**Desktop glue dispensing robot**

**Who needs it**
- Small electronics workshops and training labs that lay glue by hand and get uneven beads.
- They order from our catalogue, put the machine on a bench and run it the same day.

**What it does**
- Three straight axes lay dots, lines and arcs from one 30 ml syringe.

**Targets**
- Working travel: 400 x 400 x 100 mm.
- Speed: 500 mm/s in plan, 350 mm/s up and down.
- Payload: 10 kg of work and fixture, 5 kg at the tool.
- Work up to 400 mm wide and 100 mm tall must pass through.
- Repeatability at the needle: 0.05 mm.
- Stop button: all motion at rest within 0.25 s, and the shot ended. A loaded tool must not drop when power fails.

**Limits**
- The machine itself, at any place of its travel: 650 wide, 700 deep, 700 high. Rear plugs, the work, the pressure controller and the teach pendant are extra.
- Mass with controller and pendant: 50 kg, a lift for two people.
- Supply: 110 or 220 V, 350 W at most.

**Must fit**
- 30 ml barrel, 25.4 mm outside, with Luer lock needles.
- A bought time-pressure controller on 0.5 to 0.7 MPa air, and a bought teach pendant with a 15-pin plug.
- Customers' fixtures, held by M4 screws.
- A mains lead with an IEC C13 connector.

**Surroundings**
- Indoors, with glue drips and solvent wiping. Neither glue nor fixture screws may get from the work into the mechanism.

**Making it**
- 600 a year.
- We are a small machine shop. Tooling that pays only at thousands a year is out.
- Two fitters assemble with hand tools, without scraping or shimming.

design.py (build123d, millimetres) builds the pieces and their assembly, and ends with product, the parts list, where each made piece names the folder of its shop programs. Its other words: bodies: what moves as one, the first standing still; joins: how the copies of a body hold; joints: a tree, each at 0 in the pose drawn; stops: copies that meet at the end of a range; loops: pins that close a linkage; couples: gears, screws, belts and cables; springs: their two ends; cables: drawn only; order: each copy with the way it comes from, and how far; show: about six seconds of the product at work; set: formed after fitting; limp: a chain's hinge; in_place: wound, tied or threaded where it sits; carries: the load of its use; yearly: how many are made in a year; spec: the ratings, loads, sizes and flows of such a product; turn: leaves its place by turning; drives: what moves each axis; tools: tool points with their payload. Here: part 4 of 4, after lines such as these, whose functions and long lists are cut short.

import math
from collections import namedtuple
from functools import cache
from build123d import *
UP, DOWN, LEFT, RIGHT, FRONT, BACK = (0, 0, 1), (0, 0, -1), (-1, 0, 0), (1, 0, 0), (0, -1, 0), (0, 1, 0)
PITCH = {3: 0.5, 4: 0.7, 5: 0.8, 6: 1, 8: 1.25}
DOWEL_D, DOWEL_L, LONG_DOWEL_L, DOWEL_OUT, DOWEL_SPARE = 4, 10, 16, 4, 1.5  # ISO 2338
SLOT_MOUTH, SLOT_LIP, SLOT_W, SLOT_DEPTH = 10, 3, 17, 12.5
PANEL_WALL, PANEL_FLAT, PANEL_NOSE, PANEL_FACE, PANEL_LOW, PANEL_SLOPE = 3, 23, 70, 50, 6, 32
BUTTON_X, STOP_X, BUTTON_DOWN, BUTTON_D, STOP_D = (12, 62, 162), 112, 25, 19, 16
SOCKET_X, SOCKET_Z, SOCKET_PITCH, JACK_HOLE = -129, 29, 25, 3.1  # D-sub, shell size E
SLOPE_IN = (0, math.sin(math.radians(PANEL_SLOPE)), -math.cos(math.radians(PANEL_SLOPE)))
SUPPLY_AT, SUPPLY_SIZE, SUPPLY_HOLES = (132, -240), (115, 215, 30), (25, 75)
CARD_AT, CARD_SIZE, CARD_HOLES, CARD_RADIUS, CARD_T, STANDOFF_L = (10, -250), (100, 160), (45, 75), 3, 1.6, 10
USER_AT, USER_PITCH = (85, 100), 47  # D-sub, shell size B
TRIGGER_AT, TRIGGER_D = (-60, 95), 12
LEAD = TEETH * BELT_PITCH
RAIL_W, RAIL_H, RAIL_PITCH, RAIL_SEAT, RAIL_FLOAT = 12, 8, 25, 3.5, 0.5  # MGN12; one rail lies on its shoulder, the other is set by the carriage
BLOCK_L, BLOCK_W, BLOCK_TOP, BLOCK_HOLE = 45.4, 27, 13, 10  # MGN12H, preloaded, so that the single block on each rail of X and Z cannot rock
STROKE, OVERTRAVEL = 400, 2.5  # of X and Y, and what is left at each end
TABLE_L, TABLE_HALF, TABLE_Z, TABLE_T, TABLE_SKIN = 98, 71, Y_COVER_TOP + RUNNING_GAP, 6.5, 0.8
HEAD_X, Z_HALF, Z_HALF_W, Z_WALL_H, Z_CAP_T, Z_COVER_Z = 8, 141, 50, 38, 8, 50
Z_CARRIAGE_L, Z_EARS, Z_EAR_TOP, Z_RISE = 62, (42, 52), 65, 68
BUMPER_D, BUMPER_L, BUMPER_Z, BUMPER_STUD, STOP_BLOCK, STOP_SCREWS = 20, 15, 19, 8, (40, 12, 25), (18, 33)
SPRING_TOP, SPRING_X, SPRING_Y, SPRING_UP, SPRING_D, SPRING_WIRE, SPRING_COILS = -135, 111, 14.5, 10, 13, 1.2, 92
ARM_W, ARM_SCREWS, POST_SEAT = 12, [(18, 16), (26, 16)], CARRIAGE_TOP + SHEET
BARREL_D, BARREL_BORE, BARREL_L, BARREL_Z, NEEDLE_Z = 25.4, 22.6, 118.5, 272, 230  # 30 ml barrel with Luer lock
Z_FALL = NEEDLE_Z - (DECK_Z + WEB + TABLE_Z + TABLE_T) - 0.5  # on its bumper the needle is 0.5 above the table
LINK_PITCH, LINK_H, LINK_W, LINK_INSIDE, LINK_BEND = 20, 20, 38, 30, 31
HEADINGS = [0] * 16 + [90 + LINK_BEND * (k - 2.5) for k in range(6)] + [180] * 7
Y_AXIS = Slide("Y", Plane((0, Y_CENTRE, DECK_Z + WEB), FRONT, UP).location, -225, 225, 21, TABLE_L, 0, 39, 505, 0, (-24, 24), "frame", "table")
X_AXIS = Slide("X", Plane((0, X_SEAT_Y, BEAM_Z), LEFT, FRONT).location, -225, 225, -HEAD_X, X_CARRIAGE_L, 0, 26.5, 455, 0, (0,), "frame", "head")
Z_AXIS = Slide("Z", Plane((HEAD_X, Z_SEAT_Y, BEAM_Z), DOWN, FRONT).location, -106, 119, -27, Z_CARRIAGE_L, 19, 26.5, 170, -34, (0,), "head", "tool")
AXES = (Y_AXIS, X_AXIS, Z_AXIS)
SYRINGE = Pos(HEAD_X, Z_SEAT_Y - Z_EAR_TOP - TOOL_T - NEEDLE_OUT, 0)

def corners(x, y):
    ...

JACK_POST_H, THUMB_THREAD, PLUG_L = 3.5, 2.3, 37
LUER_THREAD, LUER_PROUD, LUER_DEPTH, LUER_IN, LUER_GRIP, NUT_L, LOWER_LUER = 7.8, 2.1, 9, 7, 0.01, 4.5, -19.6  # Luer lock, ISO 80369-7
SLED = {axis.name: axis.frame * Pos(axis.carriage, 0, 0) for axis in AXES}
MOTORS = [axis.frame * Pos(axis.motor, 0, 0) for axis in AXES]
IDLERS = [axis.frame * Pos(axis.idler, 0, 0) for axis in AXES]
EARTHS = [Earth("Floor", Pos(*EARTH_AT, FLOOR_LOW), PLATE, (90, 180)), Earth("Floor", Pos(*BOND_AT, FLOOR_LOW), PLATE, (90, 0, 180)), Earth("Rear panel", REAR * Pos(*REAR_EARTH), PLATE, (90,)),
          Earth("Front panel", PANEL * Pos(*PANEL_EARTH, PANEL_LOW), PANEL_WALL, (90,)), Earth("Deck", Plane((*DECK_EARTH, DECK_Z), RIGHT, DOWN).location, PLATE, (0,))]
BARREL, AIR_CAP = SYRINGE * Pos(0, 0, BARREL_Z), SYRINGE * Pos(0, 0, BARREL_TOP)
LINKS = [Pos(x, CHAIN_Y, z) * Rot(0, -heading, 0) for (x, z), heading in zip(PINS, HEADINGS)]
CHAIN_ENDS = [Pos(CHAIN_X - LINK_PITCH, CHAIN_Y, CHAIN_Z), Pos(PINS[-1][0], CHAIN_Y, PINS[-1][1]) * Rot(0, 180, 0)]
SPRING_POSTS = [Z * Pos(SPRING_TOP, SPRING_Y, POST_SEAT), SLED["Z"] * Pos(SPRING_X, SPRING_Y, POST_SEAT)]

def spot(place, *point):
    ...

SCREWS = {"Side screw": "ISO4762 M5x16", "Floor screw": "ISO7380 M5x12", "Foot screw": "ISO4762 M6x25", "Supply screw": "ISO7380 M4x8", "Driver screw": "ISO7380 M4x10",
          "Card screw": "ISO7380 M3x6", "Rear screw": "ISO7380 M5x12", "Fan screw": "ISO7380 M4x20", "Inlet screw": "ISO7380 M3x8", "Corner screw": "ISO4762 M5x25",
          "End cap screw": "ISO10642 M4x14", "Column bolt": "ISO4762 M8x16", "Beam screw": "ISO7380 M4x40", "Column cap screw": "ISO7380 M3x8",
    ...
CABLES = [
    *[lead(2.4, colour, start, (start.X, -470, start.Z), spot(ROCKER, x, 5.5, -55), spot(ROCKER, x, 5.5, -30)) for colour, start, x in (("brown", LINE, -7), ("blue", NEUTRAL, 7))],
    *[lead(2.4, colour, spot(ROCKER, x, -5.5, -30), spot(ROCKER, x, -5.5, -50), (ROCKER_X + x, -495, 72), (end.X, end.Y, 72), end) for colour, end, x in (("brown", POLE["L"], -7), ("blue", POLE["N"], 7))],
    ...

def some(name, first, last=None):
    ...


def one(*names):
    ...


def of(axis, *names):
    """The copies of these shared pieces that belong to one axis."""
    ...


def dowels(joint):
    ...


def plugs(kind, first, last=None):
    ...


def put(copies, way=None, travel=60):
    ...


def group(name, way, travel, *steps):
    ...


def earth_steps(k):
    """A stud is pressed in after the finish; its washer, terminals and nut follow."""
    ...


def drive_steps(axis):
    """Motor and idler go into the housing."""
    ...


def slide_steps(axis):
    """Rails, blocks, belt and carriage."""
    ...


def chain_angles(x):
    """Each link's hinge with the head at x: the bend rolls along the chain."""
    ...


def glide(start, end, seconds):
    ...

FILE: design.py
def travel(axis):
    if axis is Z_AXIS:
        return [-Z_FALL, Z_RISE]
    run = STROKE / 2 + OVERTRAVEL
    return [axis.carriage - run, axis.carriage + run]


def thread(male, d, start, end, pitch=None):
    return {"male": male, "d": d, "pitch": pitch or PITCH[d], "from": list(start), "to": list(end)}


def made(name, material, finish):
    return {"folder": name.lower().replace(" ", "_"), "material": material, "finish": finish}


def bought(name, finish, material, grams, *threads):
    return {"bought": name, "finish": finish, "material": material, "grams": grams, **({"threads": list(threads)} if threads else {})}


BEAD, BEAD_Z, OVER_TABLE = 35, 1.5 - Z_FALL, (-HEAD_X, SYRINGE.position.Y - SLED["Y"].position.Y)
HOME, RING_START = (200 - HEAD_X, 200 + Y_AXIS.carriage, Z_RISE - OVERTRAVEL), (OVER_TABLE[0] + BEAD, OVER_TABLE[1])
MOVES = (glide((0, 0, 0), HOME, 0.8) + glide(HOME, (*RING_START, 20), 0.7) + glide((*RING_START, 20), (*RING_START, BEAD_Z), 0.4)
         + [((OVER_TABLE[0] + BEAD * math.cos(k * math.pi / 12), OVER_TABLE[1] + BEAD * math.sin(k * math.pi / 12), BEAD_Z), 0.09) for k in range(1, 25)]
         + glide((*RING_START, BEAD_Z), (*RING_START, 40), 0.4) + glide((*RING_START, 40), (-200 - HEAD_X, Y_AXIS.carriage - 200, 40), 0.9)
         + glide((-200 - HEAD_X, Y_AXIS.carriage - 200, 40), (0, 0, 0), 0.8))

BELTS = {"Y": "Long belt-1", "X": "Long belt-2", "Z": "Short belt-1"}
FLAGS = {"Y": "Table flag-1", "X": "Home flag-1", "Z": "Home flag-2"}
FLAG_SCREWS = {"Y": some("Table flag screw", 1, 2), "X": some("Flag screw", 1, 2), "Z": some("Flag screw", 3, 4)}
BUFFERS = {"Y": some("Buffer", 1, 4), "X": some("Buffer", 5, 8), "Z": []}
STUDS = some("Earth stud", 1, 4) + one("Deck stud")
SLOPE_OUT = -Vector(SLOPE_IN)
ANODISED, MOTOR_NAME, DISPENSER_NAME, PENDANT_NAME = "anodised aluminium", "stepper motor NEMA 23, 57 x 56, 1.8 deg, 1.2 N m, 2.8 A", "time-pressure dispenser, 0.7 MPa, with valve and regulator", "teach pendant, 320 x 240, 5 V"
STOP_NAME, ROCKER_NAME, NEEDLE_NAME = "emergency stop button 16 mm, 1 NC, 24 V 3 A", "rocker switch, two-pole, 250 V 16 A", "dispensing needle 21 G with Luer lock hub"
DISPENSER_PARTS = (one("Dispenser case", "Dispenser front", "Dispenser bezel", "Dispenser timer", "Dispenser knob", "Dispenser power button", "Dispenser shot button")
                   + some("Dispenser gauge", 1, 2) + some("Dispenser key", 1, 10) + some("Dispenser fitting", 1, 2))
PENDANT_PARTS = one("Pendant case", "Pendant bezel", "Pendant screen", "Pendant keypad", "Pendant boot")
RIDES = {axis.name: of(axis, "Guide block", "Block screw", "Belt clamp", "Clamp yoke", "Clamp screw") + [FLAGS[axis.name]] + FLAG_SCREWS[axis.name] + BUFFERS[axis.name] + dowels(axis.carrier)
         for axis in AXES}
BRAKE_MOTOR_NAME = MOTOR_NAME + ", with power-off brake 1.3 N m, 24 V 7 W"
BUMPER_NAME = "rubber-metal buffer 20 x 15 with M6 stud, 55 Shore A"

product = {
    "name": "Desktop glue dispensing robot, three axes, 400 x 400 x 100",
    "yearly": 600,
    "pieces": {
        **{name: made(name, "aluminium 6063-T6", ANODISED) for name in (
            "Left side", "Right side", "Cross member", "Front panel", "Left column", "Right column", "Beam", "X cover", "X carriage", "Y housing", "Y cover", "Y carriage", "Z housing", "Z cover", "Z carriage")},
        **{name: made(name, "aluminium 6061-T6", ANODISED) for name in (
            "Left end cap", "Right end cap", "Corner block", "Motor plate", "Stop block", "Tension block", "Belt clamp", "Clamp yoke", "Table", "Cover end", "Z top cap", "Z bottom cap",
            "Tool plate", "Holder back", "Holder ring", "Holder steady")},
        **{name: {**made(name, "aluminium 6061-T6", ANODISED), "set": True} for name in ("Pulley", "Idler")},
        **{name: made("Belt flange", "stainless steel 304", "stainless steel") for name in ("Pulley flange", "Idler flange")},
        **{name: made(name, "aluminium 5052-H32", ANODISED) for name in ("Column cap", "Y end plate", "Motor box")},
        **{name: made(name, "steel DC01", "zinc steel") for name in ("Floor", "Rear panel", "Home flag", "Table flag", "Chain bracket", "Spring arm")},
        "Deck": made("Deck", "stainless steel 304", "stainless steel"),
        "Idler pin": made("Idler pin", "stainless steel 303", "stainless steel"),
        "Balance spring": made("Balance spring", "spring steel", "steel"),
        "Motion card": made("Motion card", "FR4", "green plastic"),
        **{name: {"bought": standard, "finish": "zinc steel"} for name, standard in SCREWS.items()},
        "Card standoff": {"bought": f"STANDOFF M3x{STANDOFF_L}"}, "Earth stud": {"bought": "STUD M4x12"}, **{name: {"bought": "ISO4032 M4"} for name in ("Earth nut", "Fan nut", "Post nut")},
        "Clinch nut": {"bought": "CLINCH M3"}, "Floor nut": {"bought": "CLINCH M4"}, "Chain nut": {"bought": "ISO4032 M3"},
        "Barrel screw": {"bought": SCREWS["Barrel screw"], "finish": "light grey plastic", "material": "PA6"},  # nylon, which cannot dent the barrel
        "Bearing inner ring": {"bought": "BEARING 695"}, "Bearing outer ring": {"bought": "BEARING 695"}, "Idler washer": {"bought": "ISO7089 M3"},
        "Dowel": {"bought": f"ISO2338 {DOWEL_D}x{DOWEL_L}"}, "Long dowel": {"bought": f"ISO2338 {DOWEL_D}x{LONG_DOWEL_L}"},
        "Deck stud": bought("self-clinching stud M4 x 12, hardened, for stainless sheet", "stainless steel", "stainless steel 420", 1.3, thread(True, 4, (0, 0, 2), (0, 0, 12))),
        "Buffer": bought("push-in polyurethane buffer 6 x 15, 95 Shore A", "black rubber", "TPU", 0.6),
        "Cap seal": {"bought": "ORING 19x2"},
        "Foot": bought("rubber foot 42 x 33 with steel washer", "black rubber", "rubber", 42),
        "Slot nut": bought("slot nut M8 for slot 10", "zinc steel", "steel", 23, thread(False, 8, (0, 0, -0.5), (0, 0, 0.7 - SLOT_DEPTH))),
        "Hole plug": bought("rubber blanking plug 14", "black rubber", "rubber", 0.4),
        **{name: bought(f"rubber cable bush {size}", "black rubber", "rubber", grams) for name, size, grams in (
            ("Duct bush", "16 x 35", 2.6), ("Beam bush", "16 x 7", 0.7), ("Box bush", "16 x 3", 0.4), ("Sensor bush", "10 x 5", 0.3))},
        "Lead sleeve": bought("rubber cable sleeve 14 x 6", "black rubber", "rubber", 0.4), "Beam spacer": bought("spacer tube 7 x 4.3 x 24", "zinc steel", "steel", 4.5),
        "Bumper": bought(BUMPER_NAME, "black rubber", "rubber", 4.7), "Bumper stud": bought(BUMPER_NAME, "zinc steel", "steel", 6.7, thread(True, 6, (0, 0, 0), (0, 0, -BUMPER_STUD))),
        "Jack post": bought("D-sub jack post M3", "steel", "steel", 0.8, thread(True, 3, (0, 0, 0), (0, 0, -6)), thread(False, 3, (0, 0, JACK_POST_H), (0, 0, 1))),
        "Spring standoff": bought("hexagon standoff M4 x 24.5, male-female", "steel", "steel", 10, thread(True, 4, (0, 0, 0), (0, 0, -4.5)), thread(False, 4, (0, 0, POST_SEAT), (0, 0, POST_SEAT - 8))),
        "Spring post": bought("spring anchor post M4 x 12", "steel", "steel", 4, thread(True, 4, (0, 0, 0), (0, 0, -6))),
        "Motor": bought(MOTOR_NAME, "black paint", "steel", 540), "Rotor": bought(MOTOR_NAME, "steel", "steel", 200),
        "Brake motor": bought(BRAKE_MOTOR_NAME, "black paint", "steel", 730), "Brake rotor": bought(BRAKE_MOTOR_NAME, "steel", "steel", 215),
        **{f"{kind} {half}": bought(name, "white plastic", "PA6 V0", grams) for half in ("socket", "plug") for kind, name, grams in (
            ("Motor", "keyed wire-to-wire plug and socket, 4 pins, 5 A, on an adhesive foot", 1.4), ("Signal", "keyed wire-to-wire plug and socket, 3 pins, 1 A, on an adhesive foot", 0.35))},
        "Fuse block": bought("fuse block for four mini blade fuses, 32 V 20 A a way", "black plastic", "PBT-GF30 V0", 35),
        "Driver fuse": bought("mini blade fuse 5 A, 32 V", "#c8a064 plastic", "PA6 V0", 0.5), "Card fuse": bought("mini blade fuse 3 A, 32 V", "#7848a0 plastic", "PA6 V0", 0.5),
        "Long belt": bought("timing belt HTD 960-3M-15, steel cord", "black rubber", "rubber", 34), "Short belt": bought("timing belt HTD 510-3M-15, steel cord", "black rubber", "rubber", 18),
        **{axis.name + " rail": bought(f"linear guide rail MGN12 x {axis.rail}", "steel", "hardened steel", round(0.65 * axis.rail)) for axis in AXES},
        "Guide block": bought("linear ball guide block MGN12H, light preload Z1, with wipers", "steel", "hardened steel", 54,
                              *[thread(False, 3, (x, y, BLOCK_TOP), (x, y, BLOCK_TOP - 3.5)) for x, y in corners(BLOCK_HOLE, BLOCK_HOLE)]),
        "Home sensor": bought("slotted photo sensor 24 V 15 mA, NPN", "black plastic", "PC", 2),
        "Chain link": bought("cable chain link 15 x 30, R38", "black plastic", "PA6-GF30", 6), "Chain end": bought("cable chain end link 15 x 30", "black plastic", "PA6-GF30", 5),
        "Power supply": bought("enclosed power supply 110/220 V to 24 V 350 W, short-circuit proof", "aluminium", "aluminium", 760, *[thread(False, 4, (x, y, 0), (x, y, 6)) for x, y in corners(*SUPPLY_HOLES)]),
        "Stepper driver": bought("microstepping driver DM542, 20 to 50 V, 4.2 A", "black paint", "aluminium", 280),
        "Stop relay": bought("power relay, coil 24 V 2 W, contact 25 A", "black plastic", "PBT-GF30 V0", 90),
        "Earth lug": bought("ring terminal M4, 1.5 mm2", "steel", "copper", 1), "Earth lock washer": bought("toothed lock washer DIN 6798 A 4.3", "zinc steel", "spring steel", 0.2),
        "Fan": bought("fan 60 x 10, 24 V 2 W", "black plastic", "PBT-GF30 V0", 25),
        "Mains inlet": bought("mains inlet IEC C14 with T 6.3 A fuse and filter, 250 V", "black plastic", "PA6 V0", 55),
        **{name: bought(kind, "steel", "steel", grams, *[thread(False, 3, (k * pitch / 2, 0, 0), (k * pitch / 2, 0, -4)) for k in (-1, 1)])
           for name, kind, pitch, grams in (("Pendant socket", "D-sub socket, 15 pins, high density", SOCKET_PITCH, 7), ("User socket", "D-sub socket, 25 pins", USER_PITCH, 13))},
        "Trigger socket": bought("round panel socket GX12, 3 pins", "chrome", "zinc", 8, thread(True, TRIGGER_D, (0, 0, 0), (0, 0, 9), 1)),
        **{name: bought(f"panel nut M{m} x 1", "steel", "brass", grams, thread(False, m, (0, 0, 0), (0, 0, high), 1))
           for name, m, high, grams in (("Trigger nut", TRIGGER_D, 2.5, 1.7), ("Button nut", BUTTON_D, 3, 3.4), ("Stop nut", STOP_D, 3, 2.8))},
        "Button": bought("steel push button 19 mm, 1 NO, 24 V 2 A", "stainless steel", "stainless steel 304", 20, thread(True, BUTTON_D, (0, 0, 0), (0, 0, -18), 1)),
        "Stop switch": bought(STOP_NAME, "yellow plastic", "PC", 14, thread(True, STOP_D, (0, 0, 0), (0, 0, -16), 1)), "Stop mushroom": bought(STOP_NAME, "red plastic", "PC", 7),
        "Mains switch": bought(ROCKER_NAME, "black plastic", "PA6 V0", 14), "Mains rocker": bought(ROCKER_NAME, "red plastic", "PC V0", 1.6),
        "Barrel": bought("syringe barrel 30 ml, Luer lock, 0.7 MPa", "clear", "PP", 12), "Piston": bought("syringe piston 30 ml", "white plastic", "HDPE", 1.2),
        "Air cap": bought("syringe air adapter 30 ml", "#0c7a48 plastic", "acetal (POM)", 14),
        "Needle adapter": bought("Luer lock adapter", "stainless steel", "stainless steel 303", 11),
        "Needle hub": bought(NEEDLE_NAME, "#35208c plastic", "PP", 0.3), "Needle": bought(NEEDLE_NAME, "stainless steel", "stainless steel 304", 0.04),
        **{"Dispenser " + part: bought(DISPENSER_NAME, finish, material, grams) for part, finish, material, grams in (
            ("case", "#c4c8cc paint", "steel", 2200), ("front", "#b8933c paint", "aluminium", 135), ("bezel", "#4a50b0 plastic", "ABS", 1.5), ("gauge", "black plastic", "PC", 0.5),
            ("timer", "black plastic", "PC", 1), ("key", "black plastic", "ABS", 0.03), ("knob", "steel", "aluminium", 85), ("fitting", "chrome", "brass", 20),
            ("power button", "#78b878 plastic", "PC", 0.5), ("shot button", "#f08a18 plastic", "PC", 0.5))},
        **{"Pendant " + part: bought(PENDANT_NAME, finish, material, grams) for part, finish, material, grams in (
            ("case", "#565a68 plastic", "ABS", 380), ("bezel", "light grey plastic", "ABS", 1.4), ("screen", "#38383c plastic", "PC", 3), ("keypad", "#b4bac6 plastic", "PET", 7), ("boot", "black plastic", "PVC", 14))},
        "Pendant plug": bought("D-sub plug, 15 pins, moulded on its lead", "#1c2c8c plastic", "PVC", 20,
                               *[thread(True, 3, (k * SOCKET_PITCH / 2, 0, PANEL_WALL + JACK_POST_H), (k * SOCKET_PITCH / 2, 0, PANEL_WALL + JACK_POST_H - THUMB_THREAD)) for k in (-1, 1)]),
        "Ferrite": bought("moulded ferrite sleeve on the pendant's lead", "black plastic", "PVC", 60),
    },

    "bodies": {
        "frame": [],
        "table": RIDES["Y"] + one("Y carriage", "Table") + some("Table screw", 1, 4),
        "head": (RIDES["X"] + one("X carriage", "Z housing", "Z top cap", "Z bottom cap", "Z cover", "Motor box", "Chain bracket", "Short belt", "Spring post", "Balance spring", "Box bush", "Sensor bush")
                 + of(Z_AXIS, "Motor", "Motor plate", "Motor screw", "Motor plate screw", "Tension block", "Tension screw", "Jack screw", "Idler pin", "Bearing inner ring", "Idler washer", "Idler screw",
                      "Rail screw", "Home sensor", "Sensor screw")
                 + plugs("Motor", 4) + plugs("Signal", 5, 6) + some("Z rail", 1, 2) + some("Head screw", 1, 4) + some("Z cap screw", 1, 8) + some("Z cover screw", 1, 4) + some("Clinch nut", 1, 6)
                 + one("Spring standoff", "Stop block") + some("Stop screw", 1, 2) + some("Bumper", 1, 2) + some("Bumper stud", 1, 2)
                 + some("Box screw", 1, 4) + some("Bracket screw", 1, 2) + some("Chain end", 2) + some("Chain bolt", 1, 2) + some("Chain nut", 1, 2)),
        "tool": (RIDES["Z"] + dowels("holder") + some("Spring post", 2) + some("Arm screw", 1, 2) + one("Spring arm", "Post nut") + some("Tool screw", 1, 4) + some("Holder screw", 1, 2) + some("Ring screw", 1, 2) + some("Steady screw", 1, 2)
                 + one("Z carriage", "Tool plate", "Holder back", "Holder ring", "Holder steady", "Barrel screw", "Adapter screw", "Barrel", "Piston", "Air cap", "Cap seal", "Needle adapter",
                       "Needle hub", "Needle")),
        **{axis.name + " rotor": of(axis, "Rotor", "Pulley", "Pulley flange", "Pulley screw") for axis in AXES},
        **{axis.name + " idler": of(axis, "Idler", "Idler flange", "Bearing outer ring") for axis in AXES},
        **{f"link {k + 1}": some("Chain link", k + 1) for k in range(len(LINKS))},
    },
    "joins": [
        *[[copy, "Floor-1", "press"] for copy in some("Card standoff", 1, 4) + some("Floor nut", 1, 10)],
        *[[stud, e.sheet + "-1", "press"] for stud, e in zip(STUDS, EARTHS)],
        *[[dowel, seat, "press"] for joint, seats in (("members", some("Cross member", 3, 4) * 2), ("columns", one("Left column") * 2 + one("Right column") * 2), ("beam", one("Beam") * 4),
                                                      ("holder", one("Holder back") * 2), *[(axis.carrier, one(axis.name + " carriage") * 2) for axis in AXES])
          for dowel, seat in zip(dowels(joint), seats)],
        *[[dowel, seat, "press"] for dowel, seat in zip(some("Long dowel", 1, 2), some("Cross member", 3, 4))],
        *[[socket, "Cross member-1", "glue"] for socket in some("Motor socket", 1, 3) + some("Signal socket", 1, 4)],
        *[[socket, "Motor box-1", "glue"] for socket in some("Motor socket", 4) + some("Signal socket", 5, 6)],
        *[[fuse, "Fuse block-1", "press"] for fuse in some("Driver fuse", 1, 3) + one("Card fuse")],
        *[[*of(axis, wheel), copy, "stake"] for axis in AXES for wheel in ("Pulley", "Idler") for copy in of(axis, wheel + " flange")],
        *[[copy, "Motor box-1", "press"] for copy in some("Clinch nut", 1, 6)],
        *[[copy, "Left column-1" if k < 4 else "Right column-1", "press"] for k, copy in enumerate(some("Hole plug", 1, 8))],
        *[[*of(axis, "Idler pin", "Tension block"), "press"] for axis in AXES],
        *[[ring, *of(axis, "Idler"), "press"] for axis in AXES for ring in of(axis, "Bearing outer ring")],
        *[[copy, axis.name + " carriage-1", "press"] for axis in AXES for copy in BUFFERS[axis.name]],
        ["Mains switch-1", "Front panel-1", "snap"],
        ["Piston-1", "Barrel-1", "press"],  # its lip grips the bore, and the air slides it down 76 as the barrel empties
        ["Barrel-1", "Needle adapter-1", "press"], ["Needle hub-1", "Needle adapter-1", "press"],  # half a turn of the lock's two-start thread wedges each taper and holds it
        ["Pendant boot-1", "Dispenser case-1", "rests"], ["Pendant case-1", "Left column-1", "rests"],
        ["Lead sleeve-1", "Y housing-1", "press"], ["Lead sleeve-2", "Right column-1", "press"],
        *[[bush, wall, "press"] for bush, wall in zip(some("Duct bush", 1, 2) + one("Beam bush", "Box bush", "Sensor bush"), one("Left side", "Right side", "Beam", "Motor box", "Z housing"))],
    ],
    "joints": [
        *[{"name": axis.name, "type": "slide", "on": axis.body, "moves": axis.carrier, "at": list(spot(SLED[axis.name], 0, 0, RAIL_H)), "axis": list(-Plane(axis.frame).x_dir), "range": travel(axis)}
          for axis in AXES],
        *[{"name": axis.name + part, "type": "hinge", "on": axis.body, "moves": axis.name + part, "at": list(spot(place, 0, 0, 9)), "axis": list(Plane(axis.frame).z_dir)}
          for part, places in ((" rotor", MOTORS), (" idler", IDLERS)) for axis, place in zip(AXES, places)],
        *[{"name": f"link {k + 1}", "type": "hinge", "on": f"link {k}" if k else "frame", "moves": f"link {k + 1}", "at": list(LINKS[k].position), "axis": list(FRONT),
           "range": [before - heading - min(k, 1), before - heading + LINK_BEND + 1], "limp": True} for k, (before, heading) in enumerate(zip([0] + HEADINGS, HEADINGS))],
    ],
    "loops": [{"between": [f"link {len(LINKS)}", "head"], "at": list(CHAIN_ENDS[1].position), "axis": list(FRONT)}],
    "stops": [{"joint": axis.name, "at": end, "between": [moving, fixed]} for axis, ends in zip(AXES, (some("Y end plate", 1, 2), one("Right column", "Left column"), some("Bumper", 1, 2)))
              for end, moving, fixed in zip(travel(axis)[::-1], BUFFERS[axis.name][::2] or one("Z carriage") * 2, ends)],
    "couples": [
        *[{"follows": axis.name + " rotor", "drive": axis.name, "ratio": 360 / LEAD, "between": of(axis, "Pulley", "Belt clamp"), "belt": BELTS[axis.name]} for axis in AXES],
        *[{"follows": axis.name + " idler", "drive": axis.name + " rotor", "between": of(axis, "Idler", "Pulley"), "belt": BELTS[axis.name]} for axis in AXES],
    ],
    # The motor holds 1.2 N m, and at 24 V gives about 0.67 N m at 500 rpm and 0.8 N m at 350 rpm, on a pitch radius of 9.55.
    "drives": [{"joint": axis.name, "by": of(axis, "Motor", "Rotor"), "rated": rated, "peak": 125, "speed": speed, "brake": axis is Z_AXIS}
               for axis, rated, speed in zip(AXES, (70, 70, 85), (500, 500, 350))],
    "tools": [{"on": "Holder steady-1", "at": list(spot(SYRINGE, 0, 0, NEEDLE_Z)), "payload_kg": 5}, {"on": "Table-1", "at": list(spot(SLED["Y"], 0, 0, TABLE_Z + TABLE_T)), "payload_kg": 10}],
    "springs": [{"copy": "Balance spring-1", "from": ["head", list(spot(SPRING_POSTS[0], 0, 0, SPRING_UP))], "to": ["tool", list(spot(SPRING_POSTS[1], 0, 0, SPRING_UP))]}],
    "carries": [{"on": ["Table-1"], "newtons": 98}, {"on": ["Tool plate-1"], "newtons": 49}],
    "cables": CABLES,
    "order": [
        put(one("Floor")), put(some("Card standoff", 1, 4) + some("Floor nut", 1, 10), DOWN, 20), *earth_steps(0), *earth_steps(1),
        put(some("Cross member", 1, 2) + one("Power supply", "Stop relay", "Fuse block") + some("Stepper driver", 1, 3), UP, 100),
        put(some("Floor screw", 1, 8) + some("Supply screw", 1, 4), DOWN, 20), put(some("Foot", 1, 4), DOWN), put(some("Foot screw", 1, 4), DOWN),
        put(some("Driver screw", 1, 10) + one("Motion card"), UP, 100), put(some("Card screw", 1, 4) + some("Driver fuse", 1, 3) + one("Card fuse"), UP),
        put(one("Left side"), LEFT),
        *[step for k in (0, 1) for step in group(f"upper member {k + 1}", RIGHT, 30, put(some("Cross member", k + 3)), put(some("Long dowel", k + 1), UP, 20),
                                                 put([dowels("members")[k]], LEFT, 20), put([dowels("members")[k + 2]], RIGHT, 20))],
        put(one("Right side"), RIGHT),
        put([f"Slot nut-{k}" for k in (1, 3, 5, 7)], BACK, 130), put([f"Slot nut-{k}" for k in (2, 4, 6, 8)], BACK),
        put(some("Side screw", 1, 8), LEFT), put(some("Side screw", 9, 16), RIGHT), put(some("Corner block", 1, 2), FRONT), put(some("Corner screw", 1, 4), FRONT),
        *group("front", FRONT, 90, put(one("Front panel")), *earth_steps(3), put(some("Button", 1, 3) + one("Stop switch", "Stop mushroom"), SLOPE_OUT), put(some("Button nut", 1, 3) + one("Stop nut"), SLOPE_IN, 40),
               put(one("Mains switch", "Mains rocker"), FRONT), put(one("Pendant socket"), BACK), put(some("Jack post", 1, 2), FRONT)),
        put(one("Left end cap"), LEFT), put(some("End cap screw", 1, 5), LEFT), put(one("Right end cap"), RIGHT), put(some("End cap screw", 6, 10), RIGHT),
        *group("left column", LEFT, 60, put(one("Left column")), put(dowels("columns")[:2], RIGHT, 20)), put(some("Column bolt", 1, 4), LEFT),
        *group("X axis", RIGHT, 60, put(one("Beam")), put(one("Beam bush"), UP), put(dowels("beam")[:2], LEFT, 20), put(dowels("beam")[2:], RIGHT, 20), *drive_steps(X_AXIS), *slide_steps(X_AXIS)),
        put(some("Beam spacer", 1, 6), LEFT, 40), put(some("Beam screw", 1, 6), LEFT),
        *group("right column", RIGHT, 60, put(one("Right column")), put(dowels("columns")[2:], LEFT, 20), put(some("Lead sleeve", 2), FRONT)),
        put(some("Beam spacer", 7, 12), RIGHT, 40), put(some("Beam screw", 7, 12) + some("Column bolt", 5, 8), RIGHT), put(some("Hole plug", 1, 4), LEFT), put(some("Hole plug", 5, 8), RIGHT),
        # the base is wired from above while it is still open; the two plugs of Y are parted, and joined again from the rear once that axis is on
        *[{"put": [bush], "path": [[45 * k, 0, 0], [0, 0, 90]]} for bush, k in zip(some("Duct bush", 1, 2), (1, -1))],
        put(plugs("Motor", 1, 3) + plugs("Signal", 1, 4), UP, 90),
        {"group": "deck", "steps": [put(one("Deck")), *earth_steps(4)]}, {"put": ["@deck"], "path": [[0, 0, 35], [0, -620, 0]]},
        {"group": "Y axis", "steps": [put(one("Y housing")), put(one("Lead sleeve"), UP), *drive_steps(Y_AXIS), put(of(Y_AXIS, "Home sensor"), UP), put(of(Y_AXIS, "Sensor screw"), UP),
                                      *slide_steps(Y_AXIS)]}, {"put": ["@Y axis"], "path": [[0, 0, 90], [0, -620, 0]]},
        put(some("Y housing screw", 1, 4), UP), put(one("Y cover"), UP), put(some("Y end plate", 1), BACK), put(some("Y end screw", 1, 4), BACK), put(some("Y end plate", 2), FRONT),
        put(some("Y end screw", 5, 8), FRONT), put(one("Table"), UP), put(some("Table screw", 1, 4), UP),
        *group("rear", BACK, 90, put(one("Rear panel")), *earth_steps(2), put(one("Fan", "User socket"), FRONT), put(one("Mains inlet", "Trigger socket"), BACK, 80),
               put(some("Fan screw", 1, 4) + some("Inlet screw", 1, 2) + some("Jack post", 3, 4), BACK), put(some("Fan nut", 1, 4) + one("Trigger nut"), FRONT)),
        put(some("Rear screw", 1, 4), BACK),
        put(some("Column cap", 1, 2) + some("Chain end", 1), UP), put(some("Column cap screw", 1, 4) + some("Chain screw", 1, 2), UP),
        put(of(X_AXIS, "Home sensor"), FRONT), put(of(X_AXIS, "Sensor screw"), FRONT), put(some("Cover end", 1, 2), FRONT), put(one("X cover"), FRONT), put(some("X cover screw", 1, 4), FRONT),
        *group("Z drive", FRONT, 130, put(one("Z housing")), put(one("Sensor bush"), BACK), *drive_steps(Z_AXIS)),
        put(some("Head screw", 1, 4), FRONT), *slide_steps(Z_AXIS), put(one("Spring standoff"), FRONT), put(one("Spring post"), FRONT),
        *group("stop", FRONT, 60, put(one("Stop block")), put(some("Bumper", 2) + some("Bumper stud", 2), UP, 20)), put(some("Stop screw", 1, 2), FRONT),
        *group("arm", FRONT, 60, put(one("Spring arm")), put(some("Spring post", 2), FRONT), put(one("Post nut"), BACK)), put(some("Arm screw", 1, 2), FRONT), put(one("Balance spring"), FRONT),
        *group("top cap", UP, 60, put(one("Z top cap")), put(one("Bumper", "Bumper stud"), DOWN, 20), put(of(Z_AXIS, "Home sensor"), DOWN), put(of(Z_AXIS, "Sensor screw"), DOWN)),
        put(some("Z cap screw", 1, 4), UP), put(one("Z bottom cap"), DOWN, 30), put(some("Z cap screw", 5, 8), DOWN, 30),
        *group("box", BACK, 100, put(one("Motor box")), put(some("Clinch nut", 1, 4), DOWN, 10), put(some("Clinch nut", 5, 6), FRONT, 10), put(one("Box bush"), BACK), put(one("Chain bracket"), BACK),
               put(plugs("Motor", 4) + plugs("Signal", 5, 6), FRONT, 80),
               put(some("Bracket screw", 1, 2), BACK), put(some("Chain end", 2), DOWN), put(some("Chain bolt", 1, 2), UP), put(some("Chain nut", 1, 2), DOWN)),
        put(some("Box screw", 1, 4), UP), *[{"put": some("Chain link", k + 1), "in_place": "opened"} for k in range(len(LINKS))],  # sold in a length, and snapped to its end links
        put(one("Z cover"), FRONT), put(some("Z cover screw", 1, 4), FRONT), put(one("Tool plate"), FRONT), put(some("Tool screw", 1, 4), FRONT),
        *group("holder", FRONT, 80, put(one("Holder back")), put(dowels("holder"), BACK, 20), put(one("Holder ring"), FRONT), put(some("Ring screw", 1, 2), BACK), put(one("Holder steady"), DOWN), put(some("Steady screw", 1, 2), DOWN)),
        put(some("Holder screw", 1, 2), FRONT),
        *group("syringe", UP, 140, put(one("Barrel")), put(one("Needle adapter"), DOWN), put(one("Needle hub", "Needle"), DOWN), put(one("Piston"), UP),
               {"group": "cap", "steps": [put(one("Air cap")), put(one("Cap seal"), DOWN, 20)]},
               {**put(["@cap"], UP, 30), "turn": {"at": list(AIR_CAP.position), "axis": list(UP), "angle": 90}}),
        put(one("Barrel screw", "Adapter screw"), FRONT),
        put(DISPENSER_PARTS, LEFT, 100), put(PENDANT_PARTS, LEFT, 100), put(one("Pendant plug", "Ferrite"), FRONT),
    ],
    "show": [{"move": {"X": round(x, 2), "Y": round(y, 2), "Z": round(z, 2), **chain_angles(round(x, 2))}, "seconds": round(seconds, 3), "steady": True} for (x, y, z), seconds in MOVES],
    "spec": {"grams": 44000, "size": [None, None, 600], "volts": 220, "watts": 350,
             # from the barrel to the needle's hub; the cannula beyond it has a bore of 0.5
             "flows": [{"of": "glue", "bar": 7, "in": list(spot(BARREL, 0, 0, 30)), "out": list(spot(BARREL, 0, 0, LOWER_LUER - 1.5)), "bore": 1}]},
}
